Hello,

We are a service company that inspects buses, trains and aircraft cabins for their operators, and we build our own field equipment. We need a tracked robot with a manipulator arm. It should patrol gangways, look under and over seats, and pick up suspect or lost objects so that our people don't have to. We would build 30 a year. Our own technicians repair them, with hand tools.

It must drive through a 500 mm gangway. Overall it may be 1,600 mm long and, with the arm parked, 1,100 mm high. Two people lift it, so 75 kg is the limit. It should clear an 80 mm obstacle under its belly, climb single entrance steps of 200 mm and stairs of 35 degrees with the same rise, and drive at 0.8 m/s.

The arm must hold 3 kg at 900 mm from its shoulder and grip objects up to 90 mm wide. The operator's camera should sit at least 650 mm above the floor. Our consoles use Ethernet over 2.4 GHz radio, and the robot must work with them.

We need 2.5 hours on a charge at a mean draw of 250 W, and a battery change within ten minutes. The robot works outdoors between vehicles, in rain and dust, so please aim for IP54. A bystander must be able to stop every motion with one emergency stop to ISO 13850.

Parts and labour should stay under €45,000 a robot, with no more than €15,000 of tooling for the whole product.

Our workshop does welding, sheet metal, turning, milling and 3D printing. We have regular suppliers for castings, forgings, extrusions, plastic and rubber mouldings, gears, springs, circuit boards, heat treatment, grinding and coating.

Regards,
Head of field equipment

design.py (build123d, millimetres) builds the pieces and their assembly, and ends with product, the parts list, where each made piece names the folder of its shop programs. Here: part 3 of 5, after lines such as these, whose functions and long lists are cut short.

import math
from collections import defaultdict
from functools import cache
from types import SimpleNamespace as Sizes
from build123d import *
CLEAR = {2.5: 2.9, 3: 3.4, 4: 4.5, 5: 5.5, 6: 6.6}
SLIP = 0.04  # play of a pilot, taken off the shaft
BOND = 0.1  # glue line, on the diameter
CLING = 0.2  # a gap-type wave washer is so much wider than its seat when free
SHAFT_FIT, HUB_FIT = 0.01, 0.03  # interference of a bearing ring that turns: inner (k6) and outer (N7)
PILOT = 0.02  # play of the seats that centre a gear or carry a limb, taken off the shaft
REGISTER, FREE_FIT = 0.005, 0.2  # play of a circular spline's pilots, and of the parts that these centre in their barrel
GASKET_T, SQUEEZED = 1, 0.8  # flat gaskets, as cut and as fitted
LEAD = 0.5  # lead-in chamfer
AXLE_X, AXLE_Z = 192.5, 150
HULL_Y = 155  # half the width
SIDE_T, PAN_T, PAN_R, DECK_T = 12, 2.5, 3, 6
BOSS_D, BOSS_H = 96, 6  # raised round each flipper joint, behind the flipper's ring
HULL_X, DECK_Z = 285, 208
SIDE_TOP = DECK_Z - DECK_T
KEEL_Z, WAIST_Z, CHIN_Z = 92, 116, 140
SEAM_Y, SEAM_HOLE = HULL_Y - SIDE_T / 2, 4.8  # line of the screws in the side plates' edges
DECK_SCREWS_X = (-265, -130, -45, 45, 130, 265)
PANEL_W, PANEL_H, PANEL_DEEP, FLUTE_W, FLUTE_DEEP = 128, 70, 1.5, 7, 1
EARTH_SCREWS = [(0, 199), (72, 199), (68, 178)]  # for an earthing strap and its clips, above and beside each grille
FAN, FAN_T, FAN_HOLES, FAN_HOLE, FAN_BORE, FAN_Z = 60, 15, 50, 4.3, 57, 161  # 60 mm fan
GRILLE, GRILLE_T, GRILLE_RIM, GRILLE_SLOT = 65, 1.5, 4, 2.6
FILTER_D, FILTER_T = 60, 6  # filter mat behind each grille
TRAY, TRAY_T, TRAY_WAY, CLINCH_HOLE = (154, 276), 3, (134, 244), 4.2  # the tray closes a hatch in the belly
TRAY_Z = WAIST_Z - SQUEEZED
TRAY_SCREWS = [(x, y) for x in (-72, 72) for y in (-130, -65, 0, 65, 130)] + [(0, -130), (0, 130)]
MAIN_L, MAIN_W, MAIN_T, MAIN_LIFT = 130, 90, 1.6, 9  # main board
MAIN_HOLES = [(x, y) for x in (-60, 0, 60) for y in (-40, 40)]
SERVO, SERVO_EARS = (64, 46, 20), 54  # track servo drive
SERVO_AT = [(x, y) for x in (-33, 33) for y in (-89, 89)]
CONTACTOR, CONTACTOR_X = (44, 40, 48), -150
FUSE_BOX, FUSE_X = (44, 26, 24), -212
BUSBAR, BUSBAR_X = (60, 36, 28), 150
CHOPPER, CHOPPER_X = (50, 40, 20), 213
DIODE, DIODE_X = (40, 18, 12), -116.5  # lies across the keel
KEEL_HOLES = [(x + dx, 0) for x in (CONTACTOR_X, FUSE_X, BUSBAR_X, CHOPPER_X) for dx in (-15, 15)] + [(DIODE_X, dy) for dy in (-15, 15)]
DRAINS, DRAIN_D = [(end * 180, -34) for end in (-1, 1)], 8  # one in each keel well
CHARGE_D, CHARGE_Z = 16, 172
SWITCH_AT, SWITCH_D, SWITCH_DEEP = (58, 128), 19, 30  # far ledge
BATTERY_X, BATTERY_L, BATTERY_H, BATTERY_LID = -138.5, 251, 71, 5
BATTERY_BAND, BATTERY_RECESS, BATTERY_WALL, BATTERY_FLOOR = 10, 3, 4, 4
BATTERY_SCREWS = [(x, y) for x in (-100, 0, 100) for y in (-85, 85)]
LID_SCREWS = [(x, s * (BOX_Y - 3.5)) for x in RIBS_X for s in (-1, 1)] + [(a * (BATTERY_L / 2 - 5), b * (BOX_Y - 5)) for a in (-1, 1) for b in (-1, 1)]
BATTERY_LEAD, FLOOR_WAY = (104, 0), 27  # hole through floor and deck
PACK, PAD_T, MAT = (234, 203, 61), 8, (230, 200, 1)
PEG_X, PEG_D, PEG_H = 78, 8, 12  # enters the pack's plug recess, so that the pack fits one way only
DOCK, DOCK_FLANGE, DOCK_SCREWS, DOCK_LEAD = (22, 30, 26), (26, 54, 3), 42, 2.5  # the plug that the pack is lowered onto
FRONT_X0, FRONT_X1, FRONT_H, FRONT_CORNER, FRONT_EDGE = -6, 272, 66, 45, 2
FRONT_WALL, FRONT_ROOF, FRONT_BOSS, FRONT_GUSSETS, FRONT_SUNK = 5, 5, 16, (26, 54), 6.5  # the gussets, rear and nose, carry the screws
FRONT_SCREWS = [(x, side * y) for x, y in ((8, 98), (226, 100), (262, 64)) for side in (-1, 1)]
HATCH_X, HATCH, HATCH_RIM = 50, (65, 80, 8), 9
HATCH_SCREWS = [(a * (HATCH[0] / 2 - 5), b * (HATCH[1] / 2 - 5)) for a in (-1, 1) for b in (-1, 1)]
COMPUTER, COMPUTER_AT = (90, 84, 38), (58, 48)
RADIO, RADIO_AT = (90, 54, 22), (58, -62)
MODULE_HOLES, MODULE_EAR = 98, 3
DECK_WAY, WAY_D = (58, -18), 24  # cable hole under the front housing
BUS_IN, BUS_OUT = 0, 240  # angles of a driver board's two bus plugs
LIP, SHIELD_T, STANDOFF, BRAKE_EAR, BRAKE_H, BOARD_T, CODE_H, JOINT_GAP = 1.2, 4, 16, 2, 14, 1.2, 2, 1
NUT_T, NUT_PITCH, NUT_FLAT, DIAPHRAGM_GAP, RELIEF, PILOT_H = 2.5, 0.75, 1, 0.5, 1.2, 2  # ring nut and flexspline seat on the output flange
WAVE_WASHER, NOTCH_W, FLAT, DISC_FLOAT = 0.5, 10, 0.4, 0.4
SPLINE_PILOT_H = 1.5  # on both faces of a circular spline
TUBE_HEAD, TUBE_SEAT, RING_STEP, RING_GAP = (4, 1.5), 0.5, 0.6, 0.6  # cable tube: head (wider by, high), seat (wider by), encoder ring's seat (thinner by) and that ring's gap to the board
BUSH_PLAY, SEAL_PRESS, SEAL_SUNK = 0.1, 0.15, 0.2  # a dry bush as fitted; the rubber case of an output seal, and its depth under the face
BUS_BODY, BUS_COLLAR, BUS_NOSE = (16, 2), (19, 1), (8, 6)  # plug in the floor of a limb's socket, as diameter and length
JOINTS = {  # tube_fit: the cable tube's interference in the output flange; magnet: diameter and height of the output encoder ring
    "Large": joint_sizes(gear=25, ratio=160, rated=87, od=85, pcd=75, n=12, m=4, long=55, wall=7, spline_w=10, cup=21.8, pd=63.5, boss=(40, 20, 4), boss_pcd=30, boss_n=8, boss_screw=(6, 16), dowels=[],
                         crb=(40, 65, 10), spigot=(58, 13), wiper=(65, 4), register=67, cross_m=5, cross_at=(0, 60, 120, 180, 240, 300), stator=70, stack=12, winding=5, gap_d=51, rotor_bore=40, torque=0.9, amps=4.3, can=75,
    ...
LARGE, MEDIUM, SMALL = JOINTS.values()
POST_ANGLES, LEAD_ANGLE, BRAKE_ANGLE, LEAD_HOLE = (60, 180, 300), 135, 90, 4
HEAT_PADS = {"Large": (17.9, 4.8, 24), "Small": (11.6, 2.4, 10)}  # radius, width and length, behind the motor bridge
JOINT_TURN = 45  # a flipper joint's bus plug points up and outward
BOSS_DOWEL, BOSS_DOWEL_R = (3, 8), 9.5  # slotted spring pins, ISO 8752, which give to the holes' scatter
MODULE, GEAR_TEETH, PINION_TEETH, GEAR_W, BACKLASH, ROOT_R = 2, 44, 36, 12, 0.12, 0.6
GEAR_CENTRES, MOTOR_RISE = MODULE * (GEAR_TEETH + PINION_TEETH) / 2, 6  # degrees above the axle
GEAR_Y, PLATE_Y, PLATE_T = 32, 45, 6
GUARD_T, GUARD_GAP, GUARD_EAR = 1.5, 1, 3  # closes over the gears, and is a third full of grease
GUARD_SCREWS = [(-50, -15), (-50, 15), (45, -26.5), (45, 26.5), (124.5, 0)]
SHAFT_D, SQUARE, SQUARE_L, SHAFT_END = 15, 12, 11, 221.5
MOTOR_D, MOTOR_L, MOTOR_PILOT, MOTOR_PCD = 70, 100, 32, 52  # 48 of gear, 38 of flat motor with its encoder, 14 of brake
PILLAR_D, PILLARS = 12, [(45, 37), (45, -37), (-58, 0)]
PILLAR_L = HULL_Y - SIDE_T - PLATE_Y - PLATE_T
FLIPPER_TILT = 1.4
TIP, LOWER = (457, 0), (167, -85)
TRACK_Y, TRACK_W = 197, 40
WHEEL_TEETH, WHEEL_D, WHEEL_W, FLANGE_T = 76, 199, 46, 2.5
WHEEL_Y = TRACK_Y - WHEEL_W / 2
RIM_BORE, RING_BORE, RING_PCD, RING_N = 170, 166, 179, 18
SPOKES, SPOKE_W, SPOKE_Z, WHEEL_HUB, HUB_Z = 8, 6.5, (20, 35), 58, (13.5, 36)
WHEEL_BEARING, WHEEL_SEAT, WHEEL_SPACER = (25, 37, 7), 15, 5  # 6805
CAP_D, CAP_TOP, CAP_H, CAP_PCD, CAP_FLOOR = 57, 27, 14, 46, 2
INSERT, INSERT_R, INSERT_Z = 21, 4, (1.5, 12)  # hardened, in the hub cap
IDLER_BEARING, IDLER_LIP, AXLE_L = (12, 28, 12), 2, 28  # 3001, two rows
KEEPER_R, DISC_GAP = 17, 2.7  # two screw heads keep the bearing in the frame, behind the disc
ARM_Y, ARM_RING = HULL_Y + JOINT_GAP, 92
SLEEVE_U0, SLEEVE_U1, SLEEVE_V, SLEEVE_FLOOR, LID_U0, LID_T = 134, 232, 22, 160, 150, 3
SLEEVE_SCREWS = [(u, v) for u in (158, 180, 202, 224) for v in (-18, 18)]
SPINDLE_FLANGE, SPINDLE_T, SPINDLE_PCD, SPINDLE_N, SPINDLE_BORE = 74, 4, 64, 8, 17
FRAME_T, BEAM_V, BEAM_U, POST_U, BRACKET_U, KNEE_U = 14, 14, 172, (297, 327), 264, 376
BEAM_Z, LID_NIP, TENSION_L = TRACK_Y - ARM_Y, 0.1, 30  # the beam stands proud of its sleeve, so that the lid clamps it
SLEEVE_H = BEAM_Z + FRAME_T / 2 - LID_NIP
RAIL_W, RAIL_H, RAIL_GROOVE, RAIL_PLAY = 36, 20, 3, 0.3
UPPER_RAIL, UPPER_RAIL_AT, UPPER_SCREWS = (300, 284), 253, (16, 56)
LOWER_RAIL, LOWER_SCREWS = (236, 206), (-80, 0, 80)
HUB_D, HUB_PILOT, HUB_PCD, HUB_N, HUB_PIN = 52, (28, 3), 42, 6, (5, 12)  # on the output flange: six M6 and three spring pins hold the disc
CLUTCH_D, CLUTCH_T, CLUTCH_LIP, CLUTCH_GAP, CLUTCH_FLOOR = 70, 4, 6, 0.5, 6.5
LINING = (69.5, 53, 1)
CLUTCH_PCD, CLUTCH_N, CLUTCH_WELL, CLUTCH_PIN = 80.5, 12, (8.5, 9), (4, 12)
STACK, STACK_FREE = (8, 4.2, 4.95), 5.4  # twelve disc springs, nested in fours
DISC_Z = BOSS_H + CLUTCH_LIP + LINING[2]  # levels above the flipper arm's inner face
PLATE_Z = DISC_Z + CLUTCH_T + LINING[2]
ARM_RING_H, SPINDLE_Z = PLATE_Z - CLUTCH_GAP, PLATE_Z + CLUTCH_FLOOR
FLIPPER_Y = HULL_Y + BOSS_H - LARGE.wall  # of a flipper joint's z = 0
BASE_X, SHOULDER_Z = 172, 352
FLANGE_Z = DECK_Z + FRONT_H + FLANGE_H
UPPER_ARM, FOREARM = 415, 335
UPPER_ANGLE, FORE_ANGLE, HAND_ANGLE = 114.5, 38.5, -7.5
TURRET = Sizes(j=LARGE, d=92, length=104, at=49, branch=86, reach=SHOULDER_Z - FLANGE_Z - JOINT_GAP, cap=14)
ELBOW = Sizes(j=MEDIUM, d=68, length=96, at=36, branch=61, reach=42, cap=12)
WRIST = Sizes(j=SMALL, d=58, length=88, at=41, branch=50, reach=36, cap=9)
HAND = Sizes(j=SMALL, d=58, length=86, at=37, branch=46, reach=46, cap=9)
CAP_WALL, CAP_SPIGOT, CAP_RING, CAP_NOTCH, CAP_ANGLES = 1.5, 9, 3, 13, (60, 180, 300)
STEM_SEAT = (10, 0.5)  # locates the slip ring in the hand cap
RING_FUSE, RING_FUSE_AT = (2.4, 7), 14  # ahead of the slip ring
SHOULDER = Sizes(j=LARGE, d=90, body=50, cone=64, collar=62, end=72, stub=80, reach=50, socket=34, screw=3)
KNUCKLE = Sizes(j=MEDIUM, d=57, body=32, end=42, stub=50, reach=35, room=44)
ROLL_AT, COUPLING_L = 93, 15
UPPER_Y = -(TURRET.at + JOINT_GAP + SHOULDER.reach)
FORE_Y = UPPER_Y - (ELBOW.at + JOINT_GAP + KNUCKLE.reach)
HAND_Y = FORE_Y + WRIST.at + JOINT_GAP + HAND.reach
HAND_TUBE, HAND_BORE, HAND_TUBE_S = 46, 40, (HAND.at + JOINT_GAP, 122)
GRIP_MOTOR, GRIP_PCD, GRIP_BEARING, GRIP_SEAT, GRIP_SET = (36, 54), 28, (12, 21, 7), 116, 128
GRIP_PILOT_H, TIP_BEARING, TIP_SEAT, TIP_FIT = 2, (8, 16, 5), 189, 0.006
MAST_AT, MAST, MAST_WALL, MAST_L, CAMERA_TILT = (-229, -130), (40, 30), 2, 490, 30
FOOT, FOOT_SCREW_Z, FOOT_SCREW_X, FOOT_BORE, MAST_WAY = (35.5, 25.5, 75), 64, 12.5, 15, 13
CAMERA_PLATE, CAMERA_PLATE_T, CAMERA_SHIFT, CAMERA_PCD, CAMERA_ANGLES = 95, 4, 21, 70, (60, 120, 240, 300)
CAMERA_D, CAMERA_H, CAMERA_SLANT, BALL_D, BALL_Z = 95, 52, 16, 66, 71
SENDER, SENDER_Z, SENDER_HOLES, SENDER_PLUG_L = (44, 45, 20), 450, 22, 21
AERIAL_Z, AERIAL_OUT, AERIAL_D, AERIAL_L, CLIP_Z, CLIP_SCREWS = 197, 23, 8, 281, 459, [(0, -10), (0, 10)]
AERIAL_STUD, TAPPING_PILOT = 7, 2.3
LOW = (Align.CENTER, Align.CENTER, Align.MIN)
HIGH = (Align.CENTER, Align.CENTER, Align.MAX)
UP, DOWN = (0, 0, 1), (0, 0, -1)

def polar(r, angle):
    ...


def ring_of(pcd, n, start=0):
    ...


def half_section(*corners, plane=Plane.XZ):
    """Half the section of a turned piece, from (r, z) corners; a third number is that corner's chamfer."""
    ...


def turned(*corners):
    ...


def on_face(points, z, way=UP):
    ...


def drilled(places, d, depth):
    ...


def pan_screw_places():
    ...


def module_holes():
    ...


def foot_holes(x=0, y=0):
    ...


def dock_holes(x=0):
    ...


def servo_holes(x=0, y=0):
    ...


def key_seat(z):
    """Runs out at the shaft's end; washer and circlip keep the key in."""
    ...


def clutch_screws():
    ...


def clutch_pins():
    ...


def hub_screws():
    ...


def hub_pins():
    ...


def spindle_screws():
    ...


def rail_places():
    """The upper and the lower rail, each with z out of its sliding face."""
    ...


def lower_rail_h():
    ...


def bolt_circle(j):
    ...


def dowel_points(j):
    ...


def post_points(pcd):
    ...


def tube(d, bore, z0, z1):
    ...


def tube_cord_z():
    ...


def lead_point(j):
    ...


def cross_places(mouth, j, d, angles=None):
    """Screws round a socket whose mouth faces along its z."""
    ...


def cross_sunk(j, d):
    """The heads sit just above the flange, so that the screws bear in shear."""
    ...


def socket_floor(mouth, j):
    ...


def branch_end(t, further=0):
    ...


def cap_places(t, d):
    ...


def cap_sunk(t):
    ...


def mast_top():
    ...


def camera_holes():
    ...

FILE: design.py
@cache
def make_roller_ring(size, ring):
    j = JOINTS[size]
    d, outside, width = j.crb
    p, h, c = j.pitch / 2, 0.26 * width, -width / 2
    if ring == "outer":
        return turned((p + 0.25, -width), (outside / 2, -width, 0.4), (outside / 2, 0, 0.4), (p + 0.25, 0), (p + 0.25, c + h), (p + 0.25 + h, c), (p + 0.25, c - h))
    return turned((d / 2, -width, 0.4), (p - 0.25, -width), (p - 0.25, c - h), (p, c - h), (p + h, c), (p, c + h), (p - 0.25, c + h), (p - 0.25, 0), (d / 2, 0, 0.4))


@cache
def make_circular_spline(size):
    j = JOINTS[size]
    r, bore, pilot, front = (j.od - FREE_FIT) / 2, 0.501 * j.pd, (j.register - REGISTER) / 2, j.spline_z + SPLINE_PILOT_H
    with BuildPart() as spline:
        revolve(half_section((bore, front), (pilot, front, 0.2), (pilot, j.spline_z), (r, j.spline_z, 0.4), (r, j.rim_z, 0.4), (pilot, j.rim_z), (pilot, j.motor_z, 0.2), (bore, j.motor_z)), Axis.Z)
        drilled(on_face(bolt_circle(j), j.spline_z), j.m + 0.5, j.spline_w)
    return spline.part

@cache
def make_flexspline(size):
    j = JOINTS[size]
    r, t, (boss, bore, thick), z = 0.4965 * j.pd, 0.012 * j.pd, j.boss, j.boss_z
    with BuildPart() as cup:
        revolve(half_section((bore / 2, z), (r, z, 3 * t), (r, j.motor_z), (r - 1.5 * t, j.motor_z), (r - 1.5 * t, z - t, 2.2 * t), (boss / 2, z - t), (boss / 2, z - thick), (bore / 2, z - thick)), Axis.Z)
        drilled(on_face(ring_of(j.boss_pcd, j.boss_n), z), j.boss_screw[0] + 0.4, thick)
        if j.dowels:
            drilled(on_face(dowel_points(j), z), BOSS_DOWEL[0], thick)
    return cup.part


def on_hub(j, play, *corners):
    """A turned part whose bore has a flat, by which it turns with the rotor shaft."""
    with BuildPart() as part:
        revolve(half_section(*corners), Axis.Z)
        with BuildSketch(Plane.XY.offset(j.spline_z + 0.3)):
            Circle(j.hub + play / 2)
            split(bisect_by=Plane.YZ.offset(j.hub - FLAT + SLIP / 2), keep=Keep.BOTTOM)
        extrude(amount=j.tube_end, mode=Mode.SUBTRACT)
    return part.part


@cache
def make_wave_generator(size):
    """Its hub is pressed onto the rotor shaft with retainer, drawn out into the cup, and bored for the lip seal."""
    j = JOINTS[size]
    r, race, z0, z1 = 0.475 * j.pd, 0.41 * j.pd, j.motor_z + 0.3, j.spline_z
    bore, seal, hub, end = j.shaft_bore / 2, j.seal[0] / 2, j.seal[0] / 2 + 2.5, j.spline_z + 1 + j.seal[1]
    return on_hub(j, -PILOT, (bore, z0), (race - 1, z0), (race - 1, z0 + 1.5), (race + 1, z0 + 1.5), (race + 1, z0), (r, z0), (r, z1), (hub, z1), (hub, end), (seal, end), (seal, z1 + 1), (bore, z1 + 1))


@cache
def make_lip_seal(size):
    """Runs on the cable tube, and keeps the gear's grease out of the rotor shaft."""
    j = JOINTS[size]
    lip, r, z0, z1 = j.tube[0] / 2 - 0.1, (j.seal[0] + CLING) / 2, j.spline_z + 1, j.spline_z + 1 + j.seal[1]
    return turned((lip + 0.5, z0), (r, z0), (r, z1), (r - 0.7, z1), (r - 0.7, z0 + 1), (lip + 1, z0 + 1), (lip + 0.7, z1 - 0.5), (lip, z1 - 0.8))


@cache
def make_tube_bush(size):
    """Centres the cable tube's free end, and with it the output encoder ring."""
    j = JOINTS[size]
    return tube(j.shaft_bore + HUB_FIT, j.tube[0] + BUSH_PLAY, j.shaft_end, j.shaft_end + j.bush)


@cache
def make_output_seal(size):
    """Stands in the link's front wall: the inner lip keeps the grease in, the outer one keeps water and grit out."""
    j = JOINTS[size]
    lip, r, z0, z1 = j.spigot[0] / 2 - 0.15, (j.wiper[0] + SEAL_PRESS) / 2, j.seal_z, j.seal_z + j.wiper[1]
    return turned((r - 0.6, z0), (r, z0, 0.2), (r, z1), (lip + 0.3, z1), (lip, z1 - 0.3), (lip + 0.5, z1 - 1), (lip, z0 + 0.6), (lip + 0.3, z0 + 0.2), (lip + 0.7, z0 + 0.4), (lip + 1, z1 - 0.9), (r - 0.6, z1 - 0.9))


@cache
def make_bus_socket(size):
    """In the output flange's mouth, on the cable tube's head."""
    j = JOINTS[size]
    r, nose, top = (j.head - BOND) / 2, BUS_NOSE[0] / 2 + 0.15, j.top - BUS_COLLAR[1] - 0.2
    return turned((0, j.wall), (r, j.wall), (r, top), (nose, top, 0.8), (nose, top - BUS_NOSE[1]), (0, top - BUS_NOSE[1]))


@cache
def make_bus_plug():
    """z = 0 is the floor of a limb's socket. The flange's spigot guides the limb for 4 mm before the plug's key meets its slot, so the plug mates and parts with the limb."""
    body, collar, nose, tip = (BUS_BODY[0] - BOND) / 2, BUS_COLLAR[0] / 2, BUS_NOSE[0] / 2, BUS_COLLAR[1] + BUS_NOSE[1]
    return turned((0, -BUS_BODY[1]), (body, -BUS_BODY[1], 0.3), (body, 0), (collar, 0), (collar, BUS_COLLAR[1]), (nose, BUS_COLLAR[1]), (nose, tip, LEAD), (0, tip))


@cache
def make_stator(size):
    j = JOINTS[size]
    return tube(j.stator, j.gap_d, j.stack_end, j.stack_z)


@cache
def make_windings(size):
    j = JOINTS[size]
    r0, r1, edge = j.gap_d / 2 + 1.3, j.stator / 2 - 1.6, 0.3 * j.winding
    with BuildPart() as windings:
        for z, way in ((j.stack_z, 1), (j.stack_end, -1)):
            revolve(half_section((r0, z), (r1, z), (r1, z + way * j.winding, edge), (r0, z + way * j.winding, edge)), Axis.Z)
    return windings.part


@cache
def make_rotor(size):
    j = JOINTS[size]
    return tube(j.gap_d - 1, j.rotor_bore, j.stack_end, j.stack_z)


@cache
def make_wave_washer(size):
    j = JOINTS[size]
    return tube(j.bearing[1] + CLING, j.bearing[1] - 4.5, j.rear_z - WAVE_WASHER, j.rear_z)


@cache
def make_brake(size):
    j = JOINTS[size]
    bore, well, slot, z = j.bearing[0] / 2 + 2, j.code / 2 + 0.4, j.posts / 2 - 4.5, j.brake_z
    with BuildPart() as brake:
        revolve(half_section((bore, z), (j.brake[0] / 2, z), (j.brake[0] / 2, z - BRAKE_H, 0.5), (well, z - BRAKE_H), (well, z - BRAKE_H + 0.6), (bore, z - BRAKE_H + 0.6),
                             (bore, z - 3.6), (slot, z - 3.6), (slot, z - 1.6), (bore, z - 1.6)), Axis.Z)
        drilled(on_face(post_points(j.posts), z - BRAKE_EAR), 7.5, BRAKE_H)
        drilled(on_face(post_points(j.posts), z), CLEAR[2.5], BRAKE_EAR)
        drilled(on_face([lead_point(j)], z), 5, BRAKE_H)
    return brake.part


@cache
def make_brake_disc(size):
    """Slides on the shaft's flat, so that the armature pinches it on both faces."""
    j = JOINTS[size]
    hub, r, z, end = j.bearing[0] / 2 + 1.5, j.posts / 2 - 5, j.brake_z, j.shaft_end + CODE_H + DISC_FLOAT
    return on_hub(j, SLIP, (0, z - 1 - DISC_FLOAT), (hub, z - 1 - DISC_FLOAT), (hub, z - 1.8), (r, z - 1.8), (r, z - 3.4), (hub, z - 3.4), (hub, end), (0, end))


@cache
def make_code_disc(size):
    """Optical and free of iron, so that the output encoder's ring is the only magnet at the board."""
    j = JOINTS[size]
    return tube(j.code, 2 * j.hub + 0.05, j.shaft_end, j.shaft_end + CODE_H)


@cache
def make_output_magnet(size):
    """Magnetised across its diameter; the angle sensor reads it from beside its rim."""
    j = JOINTS[size]
    return tube(j.magnet[0], j.tube[0] - RING_STEP + 0.05, j.tube_end, j.tube_end + j.magnet[1])


@cache
def o_ring(bore, cord):
    with BuildPart() as ring:
        Torus((bore + cord) / 2, cord / 2)
    return ring.part


@cache
def make_grommet(hole, wall, bore):
    """z = 0 is the face under its collar; a lip holds it behind the wall."""
    r, lip, h = hole / 2, hole / 2 + min(hole / 10, 0.7), min(hole / 8, 1)
    return turned((bore / 2, -wall - h), (r, -wall - h), (lip, -wall - h / 3), (lip, -wall), (r, -wall), (r, 0), (lip, 0), (lip, h), (bore / 2, h, 0.2))


@cache
def make_thermal_pad(size):
    with BuildPart() as pad:
        Box(*HEAT_PADS[size][1:], BRAKE_EAR + STANDOFF - BRAKE_H + 0.3, align=HIGH)
    return pad.part


@cache
def make_slip_ring_case():
    return tube(SMALL.tube[1] - 0.05, 3.2, SMALL.tube_end, SMALL.tube_end + 13)


@cache
def make_slip_ring_stem():
    floor = SMALL.wall - HAND.length - HAND.cap + CAP_WALL
    r, seated = (STEM_SEAT[0] - BOND) / 2, floor - STEM_SEAT[1]
    return turned((0, seated), (r, seated), (r, floor + 1), (1.55, floor + 1), (1.55, SMALL.tube_end + 12), (0, SMALL.tube_end + 12))


def motor_case(d, length, pilot, pilot_h, bore, pcd, m):
    with BuildPart() as case:
        revolve(half_section((bore / 2, pilot_h), (pilot / 2, pilot_h), (pilot / 2, 0), (d / 2, 0, 0.5), (d / 2, -0.4 * length), (d / 2 - 1, -0.4 * length), (d / 2 - 1, -0.8 * length), (d / 2 - 3, -0.8 * length),
                             (d / 2 - 3, -length, 1), (0, -length), (0, -15.2), (bore / 2, -15.2)), Axis.Z)
        drilled(on_face(ring_of(pcd, 4, 45), 0), m, 2.5 * m)
    return case.part


@cache
def make_track_motor():
    return motor_case(MOTOR_D, MOTOR_L, MOTOR_PILOT - SLIP, 3, 18.1, MOTOR_PCD, 5)


@cache
def make_track_motor_shaft():
    r, shoulder = (SHAFT_D - 0.02) / 2, PLATE_Y + PLATE_T - GEAR_Y - GEAR_W
    clip = shoulder + GEAR_W
    with BuildPart() as shaft:
        revolve(half_section((0, -15), (9, -15), (9, shoulder), (r, shoulder), (r, clip), (7.15, clip), (7.15, clip + 1.1), (r, clip + 1.1), (r, clip + 2.6, LEAD), (0, clip + 2.6)), Axis.Z)
        extrude(key_seat(shoulder + GEAR_W / 2 + 1.5), 4, mode=Mode.SUBTRACT)
    return shaft.part


@cache
def make_gripper_motor():
    return motor_case(*GRIP_MOTOR, GRIP_BEARING[1], GRIP_PILOT_H, 6.05, GRIP_PCD, 3)


@cache
def make_gripper_motor_shaft():
    with BuildPart() as shaft:
        revolve(half_section((0, -15), (2.99, -15), (2.99, 20, 0.3), (0, 20)), Axis.Z)
        with Locations((0, 2.5, 8)):
            Box(6, 2, 12, align=(Align.CENTER, Align.MIN, Align.MIN), mode=Mode.SUBTRACT)
    return shaft.part


@cache
def make_fan_frame():
    with BuildPart() as frame:
        with BuildSketch():
            RectangleRounded(FAN, FAN, 4)
            Circle(FAN_BORE / 2, mode=Mode.SUBTRACT)
            with GridLocations(FAN_HOLES, FAN_HOLES, 2, 2):
                Circle(FAN_HOLE / 2, mode=Mode.SUBTRACT)
        extrude(amount=FAN_T)
        with BuildSketch(Plane.XY.offset(FAN_T - 2)):
            Circle(13)
            Rectangle(FAN - 1, 3)
            Rectangle(3, FAN - 1)
        extrude(amount=2)
    return frame.part


@cache
def make_fan_impeller():
    with BuildPart() as impeller:
        with Locations((0, 0, 1)):
            Cylinder(13, FAN_T - 3, align=LOW)
        with PolarLocations(19, 7):
            with Locations(Location((0, 0, 6.5), (40, 0, 0))):
                Box(15, 13, 1)
    return impeller.part


@cache
def make_filter():
    with BuildPart() as mat:
        Cylinder(FILTER_D / 2, FILTER_T, align=LOW)
    return mat.part


@cache
def make_drain_valve():
    """z = 0 is the pan's outer face; the bill opens under 10 mm of water."""
    r = DRAIN_D / 2
    return turned((2.5, -PAN_T - 1), (r, -PAN_T - 1), (r + 0.7, -PAN_T - 0.3), (r + 0.7, -PAN_T), (r, -PAN_T), (r, 0), (r + 1.5, 0), (r + 1.5, 1), (3, 1), (0.6, 4), (0, 4), (0, 3), (2.5, 0))


@cache
def make_servo_drive():
    with BuildPart() as drive:
        Box(SERVO[0], SERVO_EARS + 7, 3, align=LOW)
        Box(*SERVO, align=LOW)
        drilled(on_face(servo_holes(), 3), CLEAR[3], 3)
    return drive.part


@cache
def make_keel_unit(size):
    with BuildPart() as case:
        Box(*size, align=LOW)
        fillet(case.edges().filter_by(Axis.Z), 3)
        drilled(on_face([(-15, 0), (15, 0)], 0, DOWN), 4, 8)
    return case.part


@cache
def make_deck_unit(size):
    with BuildPart() as case:
        Box(*size, align=LOW)
        fillet(case.edges().filter_by(Axis.Z), 3)
        Box(MODULE_HOLES + 10, 20, MODULE_EAR, align=LOW)
        drilled(on_face(ring_of(MODULE_HOLES, 2), MODULE_EAR), CLEAR[4], MODULE_EAR)
    return case.part


@cache
def make_battery():
    with BuildPart() as pack:
        Box(*PACK, align=LOW)
        fillet(pack.edges().filter_by(Axis.Z), 12)
        with Locations((PEG_X - PEG_D, 0, 0)):  # recess round the peg and the plug's flange
            Box(PACK[0] / 2, DOCK_FLANGE[1] + 6, PEG_H, align=(Align.MIN, Align.CENTER, Align.MIN), mode=Mode.SUBTRACT)
        with Locations(BATTERY_LEAD):  # its socket
            Box(DOCK[0] + 0.6, DOCK[1] + 0.6, DOCK[2], align=LOW, mode=Mode.SUBTRACT)
    return pack.part


@cache
def make_battery_plug():
    """The well guides the pack to within 1.5 mm, and the plug's taper does the rest; the pack is lifted off by its strap."""
    with BuildPart() as plug:
        Box(*DOCK, align=LOW)
        chamfer(plug.edges().group_by(Axis.Z)[-1], DOCK_LEAD)
        Box(*DOCK_FLANGE, align=LOW)
        drilled(on_face(ring_of(DOCK_SCREWS, 2, 90), DOCK_FLANGE[2]), CLEAR[4], DOCK_FLANGE[2])
    return plug.part


@cache
def make_panel_unit(d, threaded, collar, front, behind):
    """Switches and sockets for one round hole: a collar in front, a threaded barrel behind."""
    return turned((0, -behind), (d / 2 - 1, -behind), (d / 2 - 1, -threaded), (d / 2, -threaded), (d / 2, 0), (collar / 2, 0), (collar / 2, front, 1), (0, front))


@cache
def make_socket_cap():
    return turned((0, 3), (10.1, 3), (10.1, 0), (12, 0), (12, 5, 1), (0, 5))


@cache
def make_stop_head():
    return turned((0, 5), (6.5, 5), (6.5, 13), (15, 13, 1), (15, 23, 2), (8, 27), (0, 27))


@cache
def make_camera_base():
    with BuildPart() as base:
        revolve(half_section((0, 0), (CAMERA_D / 2, 0, 1), (CAMERA_D / 2 - 3, CAMERA_H + 20), (0, CAMERA_H + 20)), Axis.Z)
        split(bisect_by=Plane(Pos(0, 0, CAMERA_H) * Rot(0, CAMERA_SLANT, 0)), keep=Keep.BOTTOM)
        drilled([Location((0, 0, 2 * CAMERA_H))], BALL_D + 14, 2 * CAMERA_H - 30)
        drilled(on_face(camera_holes(), 0, DOWN), 4, 8)
    return base.part


@cache
def make_camera_head():
    with BuildPart() as head:
        with Locations((0, 0, BALL_Z)):
            Sphere(BALL_D / 2)
        revolve(half_section((0, 30), (BALL_D / 2 + 6.9, 30), (BALL_D / 2 + 6.9, 42), (BALL_D / 2 - 4, 60), (0, 60)), Axis.Z)
        drilled([Pos(0, 0, BALL_Z) * Rot(0, 30, 0) * Pos(0, 0, BALL_D / 2)], 26, 4)  # lens window
    return head.part


@cache
def make_video_sender():
    """z = 0 lies on the mast, y points up it."""
    with BuildPart() as sender:
        Box(*SENDER, align=LOW)
        chamfer(sender.edges().group_by(Axis.Z)[-1], 2)
        with Locations((0, 0, SENDER[2])):
            Box(7, SENDER[1] - 4, 2, align=LOW)
        with Locations((13, -17, SENDER[2])):  # lamp
            Cylinder(2.5, 1.2, align=LOW)
        with Locations((0, -SENDER[1] / 2, 9)):  # gland
            Cylinder(4.5, 18, rotation=(90, 0, 0))
        drilled(on_face([(x * SENDER_HOLES / 2, 0) for x in (-1, 1)], 0, DOWN), 3, 8)
    return sender.part


@cache
def make_sender_plug():
    return turned((0, 0), (5.2, 0), (5.2, 9), (4.6, 9), (4.6, SENDER_PLUG_L, 1), (0, SENDER_PLUG_L))


@cache
def make_aerial():
    """z = 0 lies on the mast, x points up it."""
    with BuildPart() as aerial:
        revolve(half_section((0, -AERIAL_STUD), (4, -AERIAL_STUD), (4, 0), (5.5, 0), (5.5, 4), (4.5, 4), (4.5, AERIAL_OUT), (0, AERIAL_OUT)), Axis.Z)
        revolve(half_section((-5, AERIAL_OUT), (-5, AERIAL_OUT + AERIAL_D / 2 + 0.1), (AERIAL_L - 14, AERIAL_OUT + AERIAL_D / 2 - 0.3), (AERIAL_L, AERIAL_OUT + 2.5), (AERIAL_L, AERIAL_OUT)), Axis((0, 0, AERIAL_OUT), (1, 0, 0)))
    return aerial.part


@cache
def make_hole_plug(d, head, deep):
    r, barb = d / 2 - 0.05, -MAST_WALL - 0.1
    return turned((0, 0), (r - 0.9, 0), (r - 0.9, -deep), (r - 0.4, -deep), (r + 0.4, barb - 0.4), (r + 0.4, barb), (r, barb), (r, 0), (head / 2, 0), (head / 2, 1.5, 1), (0, 1.5))


# ======== Where each copy goes, in the order of assembly
places, bodies, screw_sizes = defaultdict(list), defaultdict(list), {}
joins, joints, couples, loops, drives, cables, order = [], [], [], [], [], [], []
WORLD = Location()


def frame(origin, x, z):
    return Plane(origin, x_dir=x, z_dir=z).location


def spot(place, point=(0, 0, 0)):
    return [round(v, 3) for v in (place * Pos(*point)).position]


def heading(place, way=UP):
    return [round(v, 6) for v in (place * Pos(*way)).position - place.position]


def copy_of(piece, place, body):
    places[piece].append(place)
    bodies[body].append(f"{piece}-{len(places[piece])}")
    return bodies[body][-1]


def step(steps, names, place, way=UP, travel=60):
    steps.append({"put": list(names), "from": heading(place, way), "travel": travel} if any("put" in s for s in steps) else {"put": list(names)})
    return names


def put(steps, piece, place, body, way=UP, travel=60):
    return step(steps, [copy_of(piece, place, body)], place, way, travel)[0]


def put_group(steps, name, group, place, way=UP, travel=150):
    steps.append({"group": name, "steps": group})
    step(steps, ["@" + name], place, way, travel)


def put_all(steps, piece, where, body, travel=40):
    """Copies that come in along their own z; those that come the same way share a step."""
    ways = defaultdict(list)
    for place in where:
        ways[tuple(heading(place))].append((copy_of(piece, place, body), place))
    return [name for same in ways.values() for name in step(steps, [n for n, _ in same], same[0][1], UP, travel)]


def put_screws(steps, kind, m, length, on, where, body, sunk=0.0, bright=False, nutted=False):
    """A screw that has no lock nut has a patch of thread lock."""
    name = (f"Stainless {kind.lower()}" if bright else kind) + f" M{m}x{length}" + " with thread lock" * (not nutted)
    screw_sizes[name] = (kind, m, length)
    return put_all(steps, name, [on * p * Pos(0, 0, -sunk) for p in where], body, length + 15 + round(sunk) * (sunk > 9))


def put_bearing(steps, number, place, inner_body, outer_body, way=UP, travel=60):
    return step(steps, [copy_of(f"Bearing {number} inner ring", place, inner_body), copy_of(f"Bearing {number} outer ring", place, outer_body)], place, way, travel)


def hinge(name, on, moves, place, limits=None, way=UP):
    joints.append({"name": name, "type": "hinge", "on": on, "moves": moves, "at": spot(place), "axis": heading(place, way), **({"range": list(limits)} if limits else {})})


def hollow_joint(steps, link, name, size, at, out, on, moves, limits, rated, peak, speed, way=UP):
    """The link's bore centres the gear head, and the circular spline's pilots line the motor up with that. at places the fixed side, out the output."""
    j, rotor, in_hull = JOINTS[size], f"{name} rotor", "flipper" in name
    head, flange, motor, shaft, closure = [], [], [], [], []
    housing = put(head, f"{size} gear housing", at, on)
    rollers = step(head, [copy_of(f"{size} roller bearing inner ring", out, moves), copy_of(f"{size} roller bearing outer ring", at, on)], at)
    if in_hull:
        output, sealed = put(flange, "Flipper output flange", out, moves), []
        conduit = put(sealed, "Flipper encoder tube", out, moves)
        put(sealed, "Tube O-ring", out * Pos(0, 0, tube_cord_z()), moves)
        put_group(flange, f"{name} tube", sealed, out, UP, 130)
    else:
        output = put(flange, f"{size} output flange", out, moves)
        conduit = put(flange, f"{size} cable tube", out, moves, UP, 130)
        joins.append([conduit, output, "press"])
    put_group(head, f"{name} output", flange, at, UP, 120)
    put(head, f"{size} clamp ring", out * Pos(0, 0, -j.crb[2] - NUT_T), moves, DOWN, 110)
    cup = put(head, f"{size} flexspline", out, moves, DOWN, 110)
    if j.dowels:  # the screws' heads keep the pins in
        pins = put_all(head, "Boss dowel", [out * p for p in on_face(dowel_points(j), j.boss_z - j.boss[2] + BOSS_DOWEL[1] + 0.2, DOWN)], moves, 110)
        joins.extend([pin, host, "press"] for pin in pins for host in (output, cup))
    put_screws(head, "Cap screw", *j.boss_screw, out, on_face(ring_of(j.boss_pcd, j.boss_n), j.boss_z - j.boss[2], DOWN), moves)
    head[-1]["travel"] = 110
    if in_hull:
        joins.append([put(head, "Joint barrel", at, on, DOWN, 110), housing, "glue"])
    put_group(steps, f"{name} gear head", head, at, DOWN, 140)
    joins.append([put(steps, f"{size} output seal", at, on), link, "press"])  # over a fitting sleeve
    put(steps, f"{size} circular spline", at, on, DOWN, 90)

    can = put(motor, f"{size} motor housing", at, on)
    stator, _ = step(motor, [copy_of(f"{size} stator", at, on), copy_of(f"{size} windings", at, on)], at, DOWN)
    spindle = put(shaft, f"{size} rotor shaft", at, rotor)
    bush = put(shaft, f"{j.board} tube bush", at * Pos(0, 0, j.shaft_end - JOINTS[j.board].shaft_end), rotor, DOWN)
    magnets = put(shaft, f"{size} rotor", at, rotor, DOWN)
    front = put_bearing(shaft, j.number, at * Pos(0, 0, j.front_z), rotor, on)
    rear = put_bearing(shaft, j.number, at * Pos(0, 0, j.rear_z), rotor, on, DOWN)
    put_group(motor, f"{name} shaft", shaft, at, DOWN, 80)
    shield = put(closure, f"{size} end shield", at, on)
    washer = put(closure, f"{size} wave washer", at, on)
    put_group(motor, f"{name} end shield", closure, at, DOWN, 60)  # pressed by its rim, with the housing's front face on the anvil
    grommet = put(motor, "Lead grommet", at * on_face([lead_point(j)], j.brake_z, DOWN)[0], on)
    brake, _ = step(motor, [copy_of(f"{size} brake", at, on), copy_of(f"{size} brake disc", at, rotor)], at, DOWN)
    counter = put(motor, f"{size} motor encoder ring", at, rotor, DOWN)
    put_all(motor, "Board post", [at * p for p in on_face(post_points(j.posts), j.brake_z - BRAKE_EAR, DOWN)], on)
    pad = put(motor, f"{j.board} thermal pad", at * Rot(0, 0, LEAD_ANGLE) * Pos(HEAT_PADS[j.board][0], 0, j.brake_z - BRAKE_H), on, DOWN)
    put(motor, f"{j.board} driver board", at * Pos(0, 0, j.board_z - BOARD_T), on, DOWN)
    put_screws(motor, "Cap screw", 2.5, 5, at, on_face(post_points(j.posts), j.board_z - BOARD_T, DOWN), on)
    wave = put(motor, f"{size} wave generator", at, rotor)
    seal = put(motor, f"{j.board} lip seal", at * Pos(0, 0, j.spline_z - JOINTS[j.board].spline_z), rotor)
    put_group(steps, f"{name} motor", motor, at, DOWN, 90)
    put_screws(steps, "Cap screw", j.m, j.long, at, on_face(bolt_circle(j), j.wall), on, j.sunk)
    angle = put(steps, f"{size} output encoder ring", out, moves, DOWN)  # on low-strength retainer: it pulls off to free the board, and the axis is zeroed again
    if not in_hull:
        joins.append([put(steps, f"{j.board} bus socket", out, moves), output, "glue"])

    joins.extend([[stator, can, "glue"], [magnets, spindle, "glue"], [counter, spindle, "glue"], [angle, conduit, "glue"], [shield, can, "press"], [grommet, shield, "snap"], [pad, brake, "glue"],
                  [wave, spindle, "press"], [wave, spindle, "glue"], [seal, wave, "press"], [bush, spindle, "press"], [front[0], spindle, "press"], [rear[0], spindle, "press"], [rollers[0], output, "press"], [rollers[1], housing, "glue"],
                  [washer, shield, "press"]])
    hinge(name, on, moves, at, limits, way)
    hinge(rotor, on, rotor, at, None, way)
    couples.append({"follows": rotor, "drive": name, "ratio": -j.ratio, "between": [wave, cup], "unit": True})
    drives.append({"joint": name, "by": [stator, magnets], "rated": rated, "peak": peak, "speed": speed, "brake": True})


def corner(end, side):
    """Frames of one corner, whose z points outward: the drive's (x toward the motor) and the flipper's (x toward the tip); and the track's, whose y points up."""
    axle, outward = (end * AXLE_X, 0, AXLE_Z), (0, side, 0)
    (mx, mz), (ux, uz), (jx, jz) = (polar(1, angle) for angle in (MOTOR_RISE, FLIPPER_TILT, JOINT_TURN))
    name = f"{'front' if end > 0 else 'rear'} {'left' if side > 0 else 'right'}"
    flipper = frame(axle, (end * ux, 0, uz), outward)
    return Sizes(name=name, end=end, side=side, drive=frame(axle, (-end * mx, 0, mz), outward), flipper=flipper, wheel=flipper * Rot(0, 0, 0 if end > 0 else 17 * 360 / WHEEL_TEETH),
                 joint=frame(axle, (end * jx, 0, jz), outward) * Pos(0, 0, FLIPPER_Y), track=frame((end * AXLE_X, side * TRACK_Y, AXLE_Z), (end * ux, 0, uz), (0, -end, 0)))


CORNERS = [corner(end, side) for side in (-1, 1) for end in (1, -1)]
KEY_PLACE = frame((SHAFT_D / 2 - 3, 0, GEAR_Y + GEAR_W / 2), UP, (1, 0, 0))


def track_drive(steps, c):
    wheel, pinion, plate_steps = f"{c.name} wheel", f"{c.name} pinion", []
    plate = c.drive * Pos(0, 0, PLATE_Y + PLATE_T) * Rot(180, 0, 0)
    gear_turn = (c.drive.inverse() * c.wheel).orientation.Z
    motor = c.drive * Pos(GEAR_CENTRES, 0, 0) * Rot(0, 0, (180 - gear_turn * GEAR_TEETH) / PINION_TEETH)
    put(steps, "Track shaft", c.wheel, wheel, DOWN, 200)
    step(steps, [copy_of("Pillar", plate * p, "hull") for p in on_face(PILLARS, 0, DOWN)], plate)
    put_screws(steps, "Countersunk screw", 5, 20, plate, on_face(PILLARS, -PILLAR_L - SIDE_T, DOWN), "hull")
    carrier = put(plate_steps, "Motor plate", plate, "hull")
    bearing = put_bearing(plate_steps, 6802, c.drive * Pos(0, 0, PLATE_Y), wheel, "hull", DOWN)
    case, shaft = step(plate_steps, [copy_of("Track motor", plate * Pos(GEAR_CENTRES, 0, 0), "hull"), copy_of("Track motor shaft", motor * Pos(0, 0, PLATE_Y + PLATE_T) * Rot(180, 0, 0), pinion)], plate, DOWN)
    put_screws(plate_steps, "Countersunk screw", 5, 16, plate, on_face([(GEAR_CENTRES + a, b) for a, b in ring_of(MOTOR_PCD, 4, 45)], PLATE_T), "hull")
    put_group(steps, f"{c.name} track motor", plate_steps, plate, UP, 130)
    put_screws(steps, "Button screw", 5, 16, plate, on_face(PILLARS, PLATE_T), "hull")
    put(steps, "Gear washer", c.wheel * Pos(0, 0, GEAR_Y + GEAR_W), wheel, DOWN)
    gears = []
    for piece, axis, body in (("Track gear", c.wheel, wheel), ("Track pinion", motor, pinion)):
        put(steps, "Key", axis * KEY_PLACE, body, UP, 8)
        gears.append(put(steps, piece, axis * Pos(0, 0, GEAR_Y), body, DOWN))
        put(steps, "Circlip 15", axis * Pos(0, 0, GEAR_Y - 1), body, DOWN)
    put(steps, "Gear guard", plate * Pos(0, 0, PLATE_T), "hull")
    put_screws(steps, "Button screw", 3, 8, plate, on_face(GUARD_SCREWS, PLATE_T + GUARD_EAR), "hull")
    joins.append([bearing[1], carrier, "glue"])
    hinge(f"{c.name} track", "hull", wheel, c.wheel * Pos(0, 0, TRACK_Y), None, (0, 0, c.side))
    hinge(pinion, "hull", pinion, motor * Pos(0, 0, PLATE_Y), None, (0, 0, c.side))
    couples.append({"follows": pinion, "drive": f"{c.name} track", "ratio": -GEAR_TEETH / PINION_TEETH, "between": gears[::-1]})
    drives.append({"joint": f"{c.name} track", "by": [case, shaft], "rated": 20, "peak": 45, "speed": 540, "brake": True})


def hull_side(side):
    steps, plate = [], frame((0, side * (HULL_Y - SIDE_T), 0), (-side, 0, 0), (0, side, 0))
    wall = put(steps, "Side plate", plate, "hull")
    for c in (c for c in CORNERS if c.side == side):
        hollow_joint(steps, wall, f"{c.name} flipper", "Large", c.joint, c.flipper * Pos(0, 0, FLIPPER_Y), "hull", f"{c.name} flipper", (-90, 90), LARGE.rated, 140, 25, (0, 0, -c.end * side))
        track_drive(steps, c)
    fan, holes = plate * Pos(0, FAN_Z, 0), ring_of(FAN_HOLES * 2**0.5, 4, 45)
    blowing = Rot(180, 0, 0) if side < 0 else Pos(0, 0, -FAN_T)  # in at the right side, out at the left; the impellers are drawn standing
    step(steps, [copy_of(piece, fan * blowing, "hull") for piece in ("Fan frame", "Fan impeller")], fan, DOWN)
    put(steps, "Filter mat", fan * Pos(0, 0, SIDE_T - PANEL_DEEP - FILTER_T), "hull")
    put(steps, "Grille", fan * Pos(0, 0, SIDE_T - PANEL_DEEP), "hull")
    put_screws(steps, "Button screw", 4, 35, fan, on_face(holes, SIDE_T - PANEL_DEEP + GRILLE_T), "hull", nutted=True)
    put_screws(steps, "Button screw", 3, 6, plate, on_face(EARTH_SCREWS, SIDE_T), "hull")
    put_all(steps, "Lock nut M4", [fan * p for p in on_face(holes, -FAN_T, DOWN)], "hull")
    put_group(order, "left side" if side > 0 else "right side", steps, WORLD)


def tray():
    """The thread lock also seals the threads that go through it."""
    steps, under = [], TRAY_Z - TRAY_T
    plate = put(steps, "Tray", Pos(0, 0, under), "hull")
    joins.extend([post, plate, "press"] for post in step(steps, [copy_of("Main board post", Pos(x, y, under), "hull") for x, y in MAIN_HOLES], WORLD, DOWN, 20))
    put_all(steps, "Track servo drive", on_face(SERVO_AT, TRAY_Z), "hull")
    put_screws(steps, "Button screw", 3, 6, WORLD, on_face([p for at in SERVO_AT for p in servo_holes(*at)], TRAY_Z + 3), "hull")
    put(steps, "Main board", Pos(0, 0, TRAY_Z + MAIN_LIFT), "hull")
    put_screws(steps, "Button screw", 3, 6, WORLD, on_face(MAIN_HOLES, TRAY_Z + MAIN_LIFT + MAIN_T), "hull")
    put(steps, "Tray gasket", Pos(0, 0, TRAY_Z), "hull")
    put_group(order, "tray", steps, WORLD, DOWN, 45)
    put_screws(order, "Countersunk screw", 3, 8, WORLD, on_face(TRAY_SCREWS, under, DOWN), "hull")

def hull():
    # Metal faces of the hull and the arm are closed with non-setting flange sealant, which is not drawn
    pan = put(order, "Belly pan", WORLD, "hull")
    joins.extend([nut, pan, "press"] for nut in put_all(order, "Clinch nut", on_face(TRAY_SCREWS, WAIST_Z + PAN_T), "hull"))
    for piece, x in (("Contactor", CONTACTOR_X), ("Main fuse", FUSE_X), ("Distribution block", BUSBAR_X), ("Brake chopper", CHOPPER_X)):
        put(order, piece, Pos(x, 0, KEEL_Z + PAN_T), "hull", UP, 130)
    put(order, "Charging diode", Pos(DIODE_X, 0, KEEL_Z + PAN_T) * Rot(0, 0, 90), "hull", UP, 130)
    joins.extend([valve, pan, "snap"] for valve in put_all(order, "Drain valve", on_face(DRAINS, KEEL_Z, DOWN), "hull"))
    put_screws(order, "Button screw", 4, 8, WORLD, on_face(KEEL_HOLES, KEEL_Z, DOWN), "hull")
    charge = frame((-HULL_X, 0, CHARGE_Z), UP, (-1, 0, 0))
    inlet = put(order, "Charging socket", charge, "hull")
    joins.append([put(order, "Socket cap", charge, "hull"), inlet, "press"])
    put(order, "Socket nut", charge * Pos(0, 0, -PAN_T) * Rot(180, 0, 0), "hull")
    for side in (-1, 1):
        hull_side(side)
    put_screws(order, "Button screw", 4, 10, WORLD, pan_screw_places(), "hull")

    steps, top = [], Pos(0, 0, DECK_Z)
    deck = put(steps, "Deck", Pos(0, 0, SIDE_TOP), "hull")
    for piece, point in (("Mast grommet", MAST_AT), ("Deck grommet", DECK_WAY), ("Deck grommet", (BATTERY_X + BATTERY_LEAD[0], BATTERY_LEAD[1]))):
        joins.append([put(steps, piece, on_face([point], SIDE_TOP, DOWN)[0], "hull"), deck, "snap"])
    for piece, point in (("Computer", COMPUTER_AT), ("Radio", RADIO_AT)):
        put(steps, piece, top * Pos(*point), "hull")
    put_screws(steps, "Button screw", 4, 8, top, on_face(module_holes(), MODULE_EAR), "hull")
    battery_box = put(steps, "Battery box", top * Pos(BATTERY_X, 0, 0), "hull", UP, 80)
    put_screws(steps, "Countersunk screw", 4, 10, top * Pos(BATTERY_X, 0, 0), on_face(BATTERY_SCREWS, BATTERY_FLOOR), "hull")
    put(steps, "Battery plug", top * Pos(BATTERY_X + BATTERY_LEAD[0], BATTERY_LEAD[1], BATTERY_FLOOR), "hull", UP, 80)
    put_screws(steps, "Button screw", 4, 12, top, on_face(dock_holes(BATTERY_X), BATTERY_FLOOR + DOCK_FLANGE[2]), "hull")
    put(steps, "Mast foot", top * Pos(*MAST_AT), "hull", UP, 80)
    put_screws(steps, "Cap screw", 6, 16, WORLD, on_face(foot_holes(*MAST_AT), SIDE_TOP, DOWN), "hull")
    put(steps, "Main switch", top * Pos(*SWITCH_AT), "hull", UP, 120)
    put(steps, "Switch nut", on_face([SWITCH_AT], SIDE_TOP, DOWN)[0], "hull")
    put_group(order, "deck", steps, WORLD, UP, 80)
    put_screws(order, "Countersunk screw", 4, 12, WORLD, on_face([(x, y) for x in DECK_SCREWS_X for y in (-SEAM_Y, SEAM_Y)], DECK_Z), "hull")
    put(order, "Front housing", top, "hull", UP, 80)
    put_screws(order, "Cap screw", 5, 65, top, on_face(FRONT_SCREWS, FRONT_H), "hull", FRONT_SUNK, bright=True)
    tray()

    box, lid_steps = top * Pos(BATTERY_X, 0, 0), []
    joins.append([put(order, "Battery mat", box * Pos(0, 0, BATTERY_FLOOR), "hull", UP, 90), battery_box, "glue"])
    put(order, "Battery", box * Pos(0, 0, BATTERY_FLOOR + MAT[2]), "hull", UP, 90)
    put(order, "Battery gasket", box * Pos(0, 0, BATTERY_H), "hull")
    lid = put(lid_steps, "Battery lid", box * Pos(0, 0, BATTERY_H + SQUEEZED), "hull")
    joins.append([put(lid_steps, "Battery pad", box * Pos(0, 0, BATTERY_H + SQUEEZED - PAD_T), "hull", DOWN), lid, "glue"])
    put_group(order, "battery lid", lid_steps, WORLD, UP, 40)
    put_screws(order, "Countersunk screw", 3, 12, box, on_face(LID_SCREWS, BATTERY_H + SQUEEZED + BATTERY_LID), "hull")
    hatch = top * Pos(HATCH_X, 0, FRONT_H + SQUEEZED)
    put(order, "Cover gasket", hatch * Pos(0, 0, -SQUEEZED), "hull")
    put(order, "Service cover", hatch, "hull")
    put_screws(order, "Cap screw", 3, 10, hatch, on_face(HATCH_SCREWS, HATCH[2] - 3), "hull")


def clutch(c, arm, body):
    """Built and set on the bench, then screwed to the output flange."""
    steps, pressing, index = [], [], CORNERS.index(c) + 1
    ring = put(steps, "Flipper arm", arm, body)
    joins.append([put(steps, "Clutch lining", arm * Pos(0, 0, DISC_Z - LINING[2]), body), ring, "glue"])
    disc = put(steps, "Clutch disc", arm * Pos(0, 0, DISC_Z), body)
    plate = put(pressing, "Pressure plate", arm * Pos(0, 0, PLATE_Z), body)
    joins.append([put(pressing, "Clutch lining", arm * Pos(0, 0, PLATE_Z - LINING[2]), body, DOWN), plate, "glue"])
    joins.extend([pin, plate, "press"] for pin in put_all(pressing, "Clutch dowel", [arm * p for p in on_face(clutch_pins(), PLATE_Z + CLUTCH_PIN[1] / 2, DOWN)], body))
    put_group(steps, f"{c.name} pressure plate", pressing, arm, UP, 40)
    put_all(steps, "Clutch spring", [arm * p for p in on_face(clutch_screws(), BOSS_H + CLUTCH_WELL[1], DOWN)], body)
    put_screws(steps, "Cap screw", 4, 14, arm, on_face(clutch_screws(), BOSS_H + CLUTCH_WELL[1] - STACK[2], DOWN), body)
    put_group(order, f"{c.name} clutch", steps, arm, UP, 90)
    pins = put_all(order, "Hub pin", [arm * p for p in on_face(hub_pins(), DISC_Z + CLUTCH_T - HUB_PIN[1])], body)
    joins.extend([pin, host, "press"] for pin in pins for host in (disc, f"Flipper output flange-{index}"))
    put_screws(order, "Cap screw", 6, 12, arm, on_face(hub_screws(), DISC_Z + CLUTCH_T), body)
    joins.append([f"Flipper encoder tube-{index}", put(order, "Spindle", arm * Pos(0, 0, SPINDLE_Z), body), "glue"])  # low-strength retainer: it carries only the seals' drag
    put_screws(order, "Cap screw", 4, 10, arm, on_face(spindle_screws(), SPINDLE_Z + SPINDLE_T), body)


def flipper(c):
    body, wheel, arm = f"{c.name} flipper", f"{c.name} wheel", c.flipper * Pos(0, 0, ARM_Y)
    clutch(c, arm, body)

    steps, idlers, outward = [], [], -c.end * c.side
    frame_copy = put(steps, "Flipper frame", c.track, body)
    for piece, place, screws, height in zip(("Upper rail", "Lower rail"), rail_places(), (UPPER_SCREWS, LOWER_SCREWS), (RAIL_H, lower_rail_h())):
        put(steps, piece, c.track * place, body)
        put_screws(steps, "Cap screw", 4, 16, c.track * place, on_face([(x, 0) for x in screws], 10 + RAIL_GROOVE - height), body)

    def disc(steps, idler, centre, way):
        place = centre * Rot(90 - 90 * way, 0, 0) * Pos(0, 0, FRAME_T / 2)
        name = put(steps, "Idler disc", place, idler)
        put_screws(steps, "Button screw", 6, 10, place, on_face([(0, 0)], (WHEEL_W - FRAME_T) / 2 - 5), idler, bright=True)
        return name

    for which, point, turn in (("tip", TIP, -14 if c.end > 0 else 12), ("lower", LOWER, 0 if c.end > 0 else -20)):
        idler, centre = f"{c.name} {which} idler", c.track * Pos(*point) * Rot(0, 0, turn)
        joins.append([put_bearing(steps, 3001, centre * Pos(0, 0, IDLER_LIP - FRAME_T / 2), idler, body)[1], frame_copy, "glue"])
        put_screws(steps, "Button screw", 4, 8, c.track * Pos(*point), on_face(ring_of(2 * KEEPER_R, 2), FRAME_T / 2), body)
        put(steps, "Idler axle", centre, idler, DOWN)
        disc(steps, idler, centre, -outward)
        hinge(idler, body, idler, centre, None, (0, 0, -c.end))
        idlers.append((idler, centre))
    put_group(order, f"{c.name} frame", steps, arm, UP, 70)
    put(order, "Sleeve lid", arm * Pos(0, 0, SLEEVE_H + LID_NIP), body)
    put_screws(order, "Button screw", 3, 10, arm, on_face(SLEEVE_SCREWS, SLEEVE_H + LID_NIP + LID_T), body)
    put_screws(order, "Set screw", 8, TENSION_L, arm, [frame((BEAM_U - TENSION_L, 0, BEAM_Z), (0, 1, 0), (-1, 0, 0))], body, nutted=True)
    put(order, "Tension lock nut", arm * frame((LID_U0, 0, BEAM_Z), (0, 1, 0), (-1, 0, 0)), body, UP, 15)

    steps, hub = [], c.wheel * Pos(0, 0, WHEEL_Y)
    sprocket = put(steps, "Drive wheel", hub, wheel)
    for k in range(2):
        joins.append([put_bearing(steps, 6805, hub * Pos(0, 0, WHEEL_SEAT + k * (WHEEL_BEARING[2] + WHEEL_SPACER)), body, wheel)[1], sprocket, "press"])
        if k == 0:
            put(steps, "Wheel spacer", hub * Pos(0, 0, WHEEL_SEAT + WHEEL_BEARING[2]), wheel)
    put_group(order, f"{c.name} drive wheel", steps, hub, UP, 70)
    put(order, "Circlip 25", c.flipper * Pos(0, 0, WHEEL_Y + WHEEL_SEAT + 2 * WHEEL_BEARING[2] + WHEEL_SPACER), body)
    steps = []
    belt = put(steps, "Track belt", c.track, body)
    track = put(steps, "Track", c.track, body)
    joins.append([track, belt, "overmould"])
    put_group(order, f"{c.name} track", steps, c.track, (0, 0, outward), 60)
    for idler, centre in idlers:
        couples.append({"follows": idler, "drive": f"{c.name} track", "between": [disc(order, idler, centre, outward), sprocket], "belt": belt})
    put(order, "Rim ring", hub * Pos(0, 0, WHEEL_W - FLANGE_T), wheel)
    put_screws(order, "Button screw", 3, 8, hub, on_face(ring_of(RING_PCD, RING_N, 10), WHEEL_W), wheel)
    steps = []
    cap = put(steps, "Hub cap", hub * Pos(0, 0, HUB_Z[1]), wheel)
    insert = put(steps, "Drive insert", hub * Pos(0, 0, HUB_Z[1] + INSERT_Z[0]), wheel, DOWN)
    joins.extend([[insert, cap, "glue"], [f"Track shaft-{CORNERS.index(c) + 1}", insert, "glue"]])  # a retainer of medium strength fills the square's play
    put_group(order, f"{c.name} hub cap", steps, hub, UP, 60)
    put_screws(order, "Cap screw", 5, 10, hub, on_face(ring_of(CAP_PCD, 3), HUB_Z[1] + CAP_FLOOR), wheel)


def along(angle):
    x, z = polar(1, angle)
    return Vector(x, 0, z)


NEAR, FAR = Vector(0, -1, 0), Vector(0, 1, 0)
UPPER_WAY, FORE_WAY, HAND_WAY = along(UPPER_ANGLE), along(FORE_ANGLE), along(HAND_ANGLE)
SHOULDER_AT = Vector(BASE_X, 0, SHOULDER_Z)
ELBOW_AT = SHOULDER_AT + UPPER_WAY * UPPER_ARM
WRIST_AT = ELBOW_AT + FORE_WAY * FOREARM
J1 = frame((BASE_X, 0, FLANGE_Z - LARGE.wall), (-1, 0, 0), UP)
J2 = frame(SHOULDER_AT + NEAR * (TURRET.at - LARGE.wall), DOWN, NEAR)
J3 = frame(ELBOW_AT + FAR * UPPER_Y + NEAR * (ELBOW.at - MEDIUM.wall), -UPPER_WAY, NEAR)
J4 = frame(ELBOW_AT + FAR * FORE_Y + FORE_WAY * (ROLL_AT - SMALL.wall), FAR, FORE_WAY)
J5 = frame(WRIST_AT + FAR * (FORE_Y + WRIST.at - SMALL.wall), -FORE_WAY, FAR)
J6 = frame(WRIST_AT + FAR * HAND_Y + HAND_WAY * (HAND.at - SMALL.wall), NEAR, HAND_WAY)
SHOULDER_PLACE = frame(SHOULDER_AT + FAR * UPPER_Y, UPPER_WAY, FAR)
KNUCKLE_PLACE = frame(ELBOW_AT + FAR * FORE_Y, FORE_WAY, FAR)
COUPLING_PLACE = J4 * Pos(0, 0, SMALL.wall + JOINT_GAP)
PALM_PLACE = frame(WRIST_AT + FAR * HAND_Y, HAND_WAY, NEAR)
ROUND_PLACE = PALM_PLACE * frame((0, 0, 0), (0, 1, 0), (1, 0, 0))
TURRET_MOUTH, SHOULDER_MOUTH, KNUCKLE_MOUTH = J2 * branch_end(TURRET), SHOULDER_PLACE * Pos(0, 0, SHOULDER.reach), KNUCKLE_PLACE * Pos(0, 0, KNUCKLE.reach)
COUPLING_MOUTH, HAND_MOUTH, TUBE_MOUTH = COUPLING_PLACE * Rot(180, 0, 0), J6 * branch_end(HAND), ROUND_PLACE * Pos(0, 0, HAND_TUBE_S[0]) * Rot(180, 0, 0)
MAST_PLACE = Pos(*MAST_AT, DECK_Z) * Pos(0, (MAST[1] - FOOT[1]) / 2 - MAST_WALL, 0)  # drawn against its foot
CAMERA_PLACE = MAST_PLACE * mast_top() * Pos(CAMERA_SHIFT, 0, CAMERA_PLATE_T)


def output_in(mouth, j):
    """The output side of a joint whose flange sits in this socket."""
    return mouth * Rot(180, 0, 0) * Pos(0, 0, -j.wall - JOINT_GAP)


def close_barrel(steps, piece, t, at, body, with_it=None):
    if with_it:
        put_group(steps, f"{body} cap", with_it, at, DOWN, 40)
    else:
        put(steps, piece, at, body, DOWN)
    put_screws(steps, "Countersunk screw", 3, 6, at, cap_places(t, t.d), body, cap_sunk(t))


def hold_socket(mouth, j, d, body, angles=None, steps=order):
    put_screws(steps, "Countersunk screw", j.cross_m, 2 * j.cross_m + 2, WORLD, cross_places(mouth, j, d, angles), body, cross_sunk(j, d))


def bus_plug(steps, mouth, j, host, body):
    """Bonded with its key toward the socket's first screw."""
    joins.append([put(steps, "Bus plug", socket_floor(mouth, j), body), host, "glue"])


def ring_fuse_place():
    """On the hand cap's floor, with z along the fuse."""
    floor = SMALL.wall - HAND.length - HAND.cap + CAP_WALL
    return Rot(0, 0, BUS_OUT + 60) * frame((RING_FUSE_AT, 0, floor + RING_FUSE[0] / 2), UP, (-1, 0, 0))
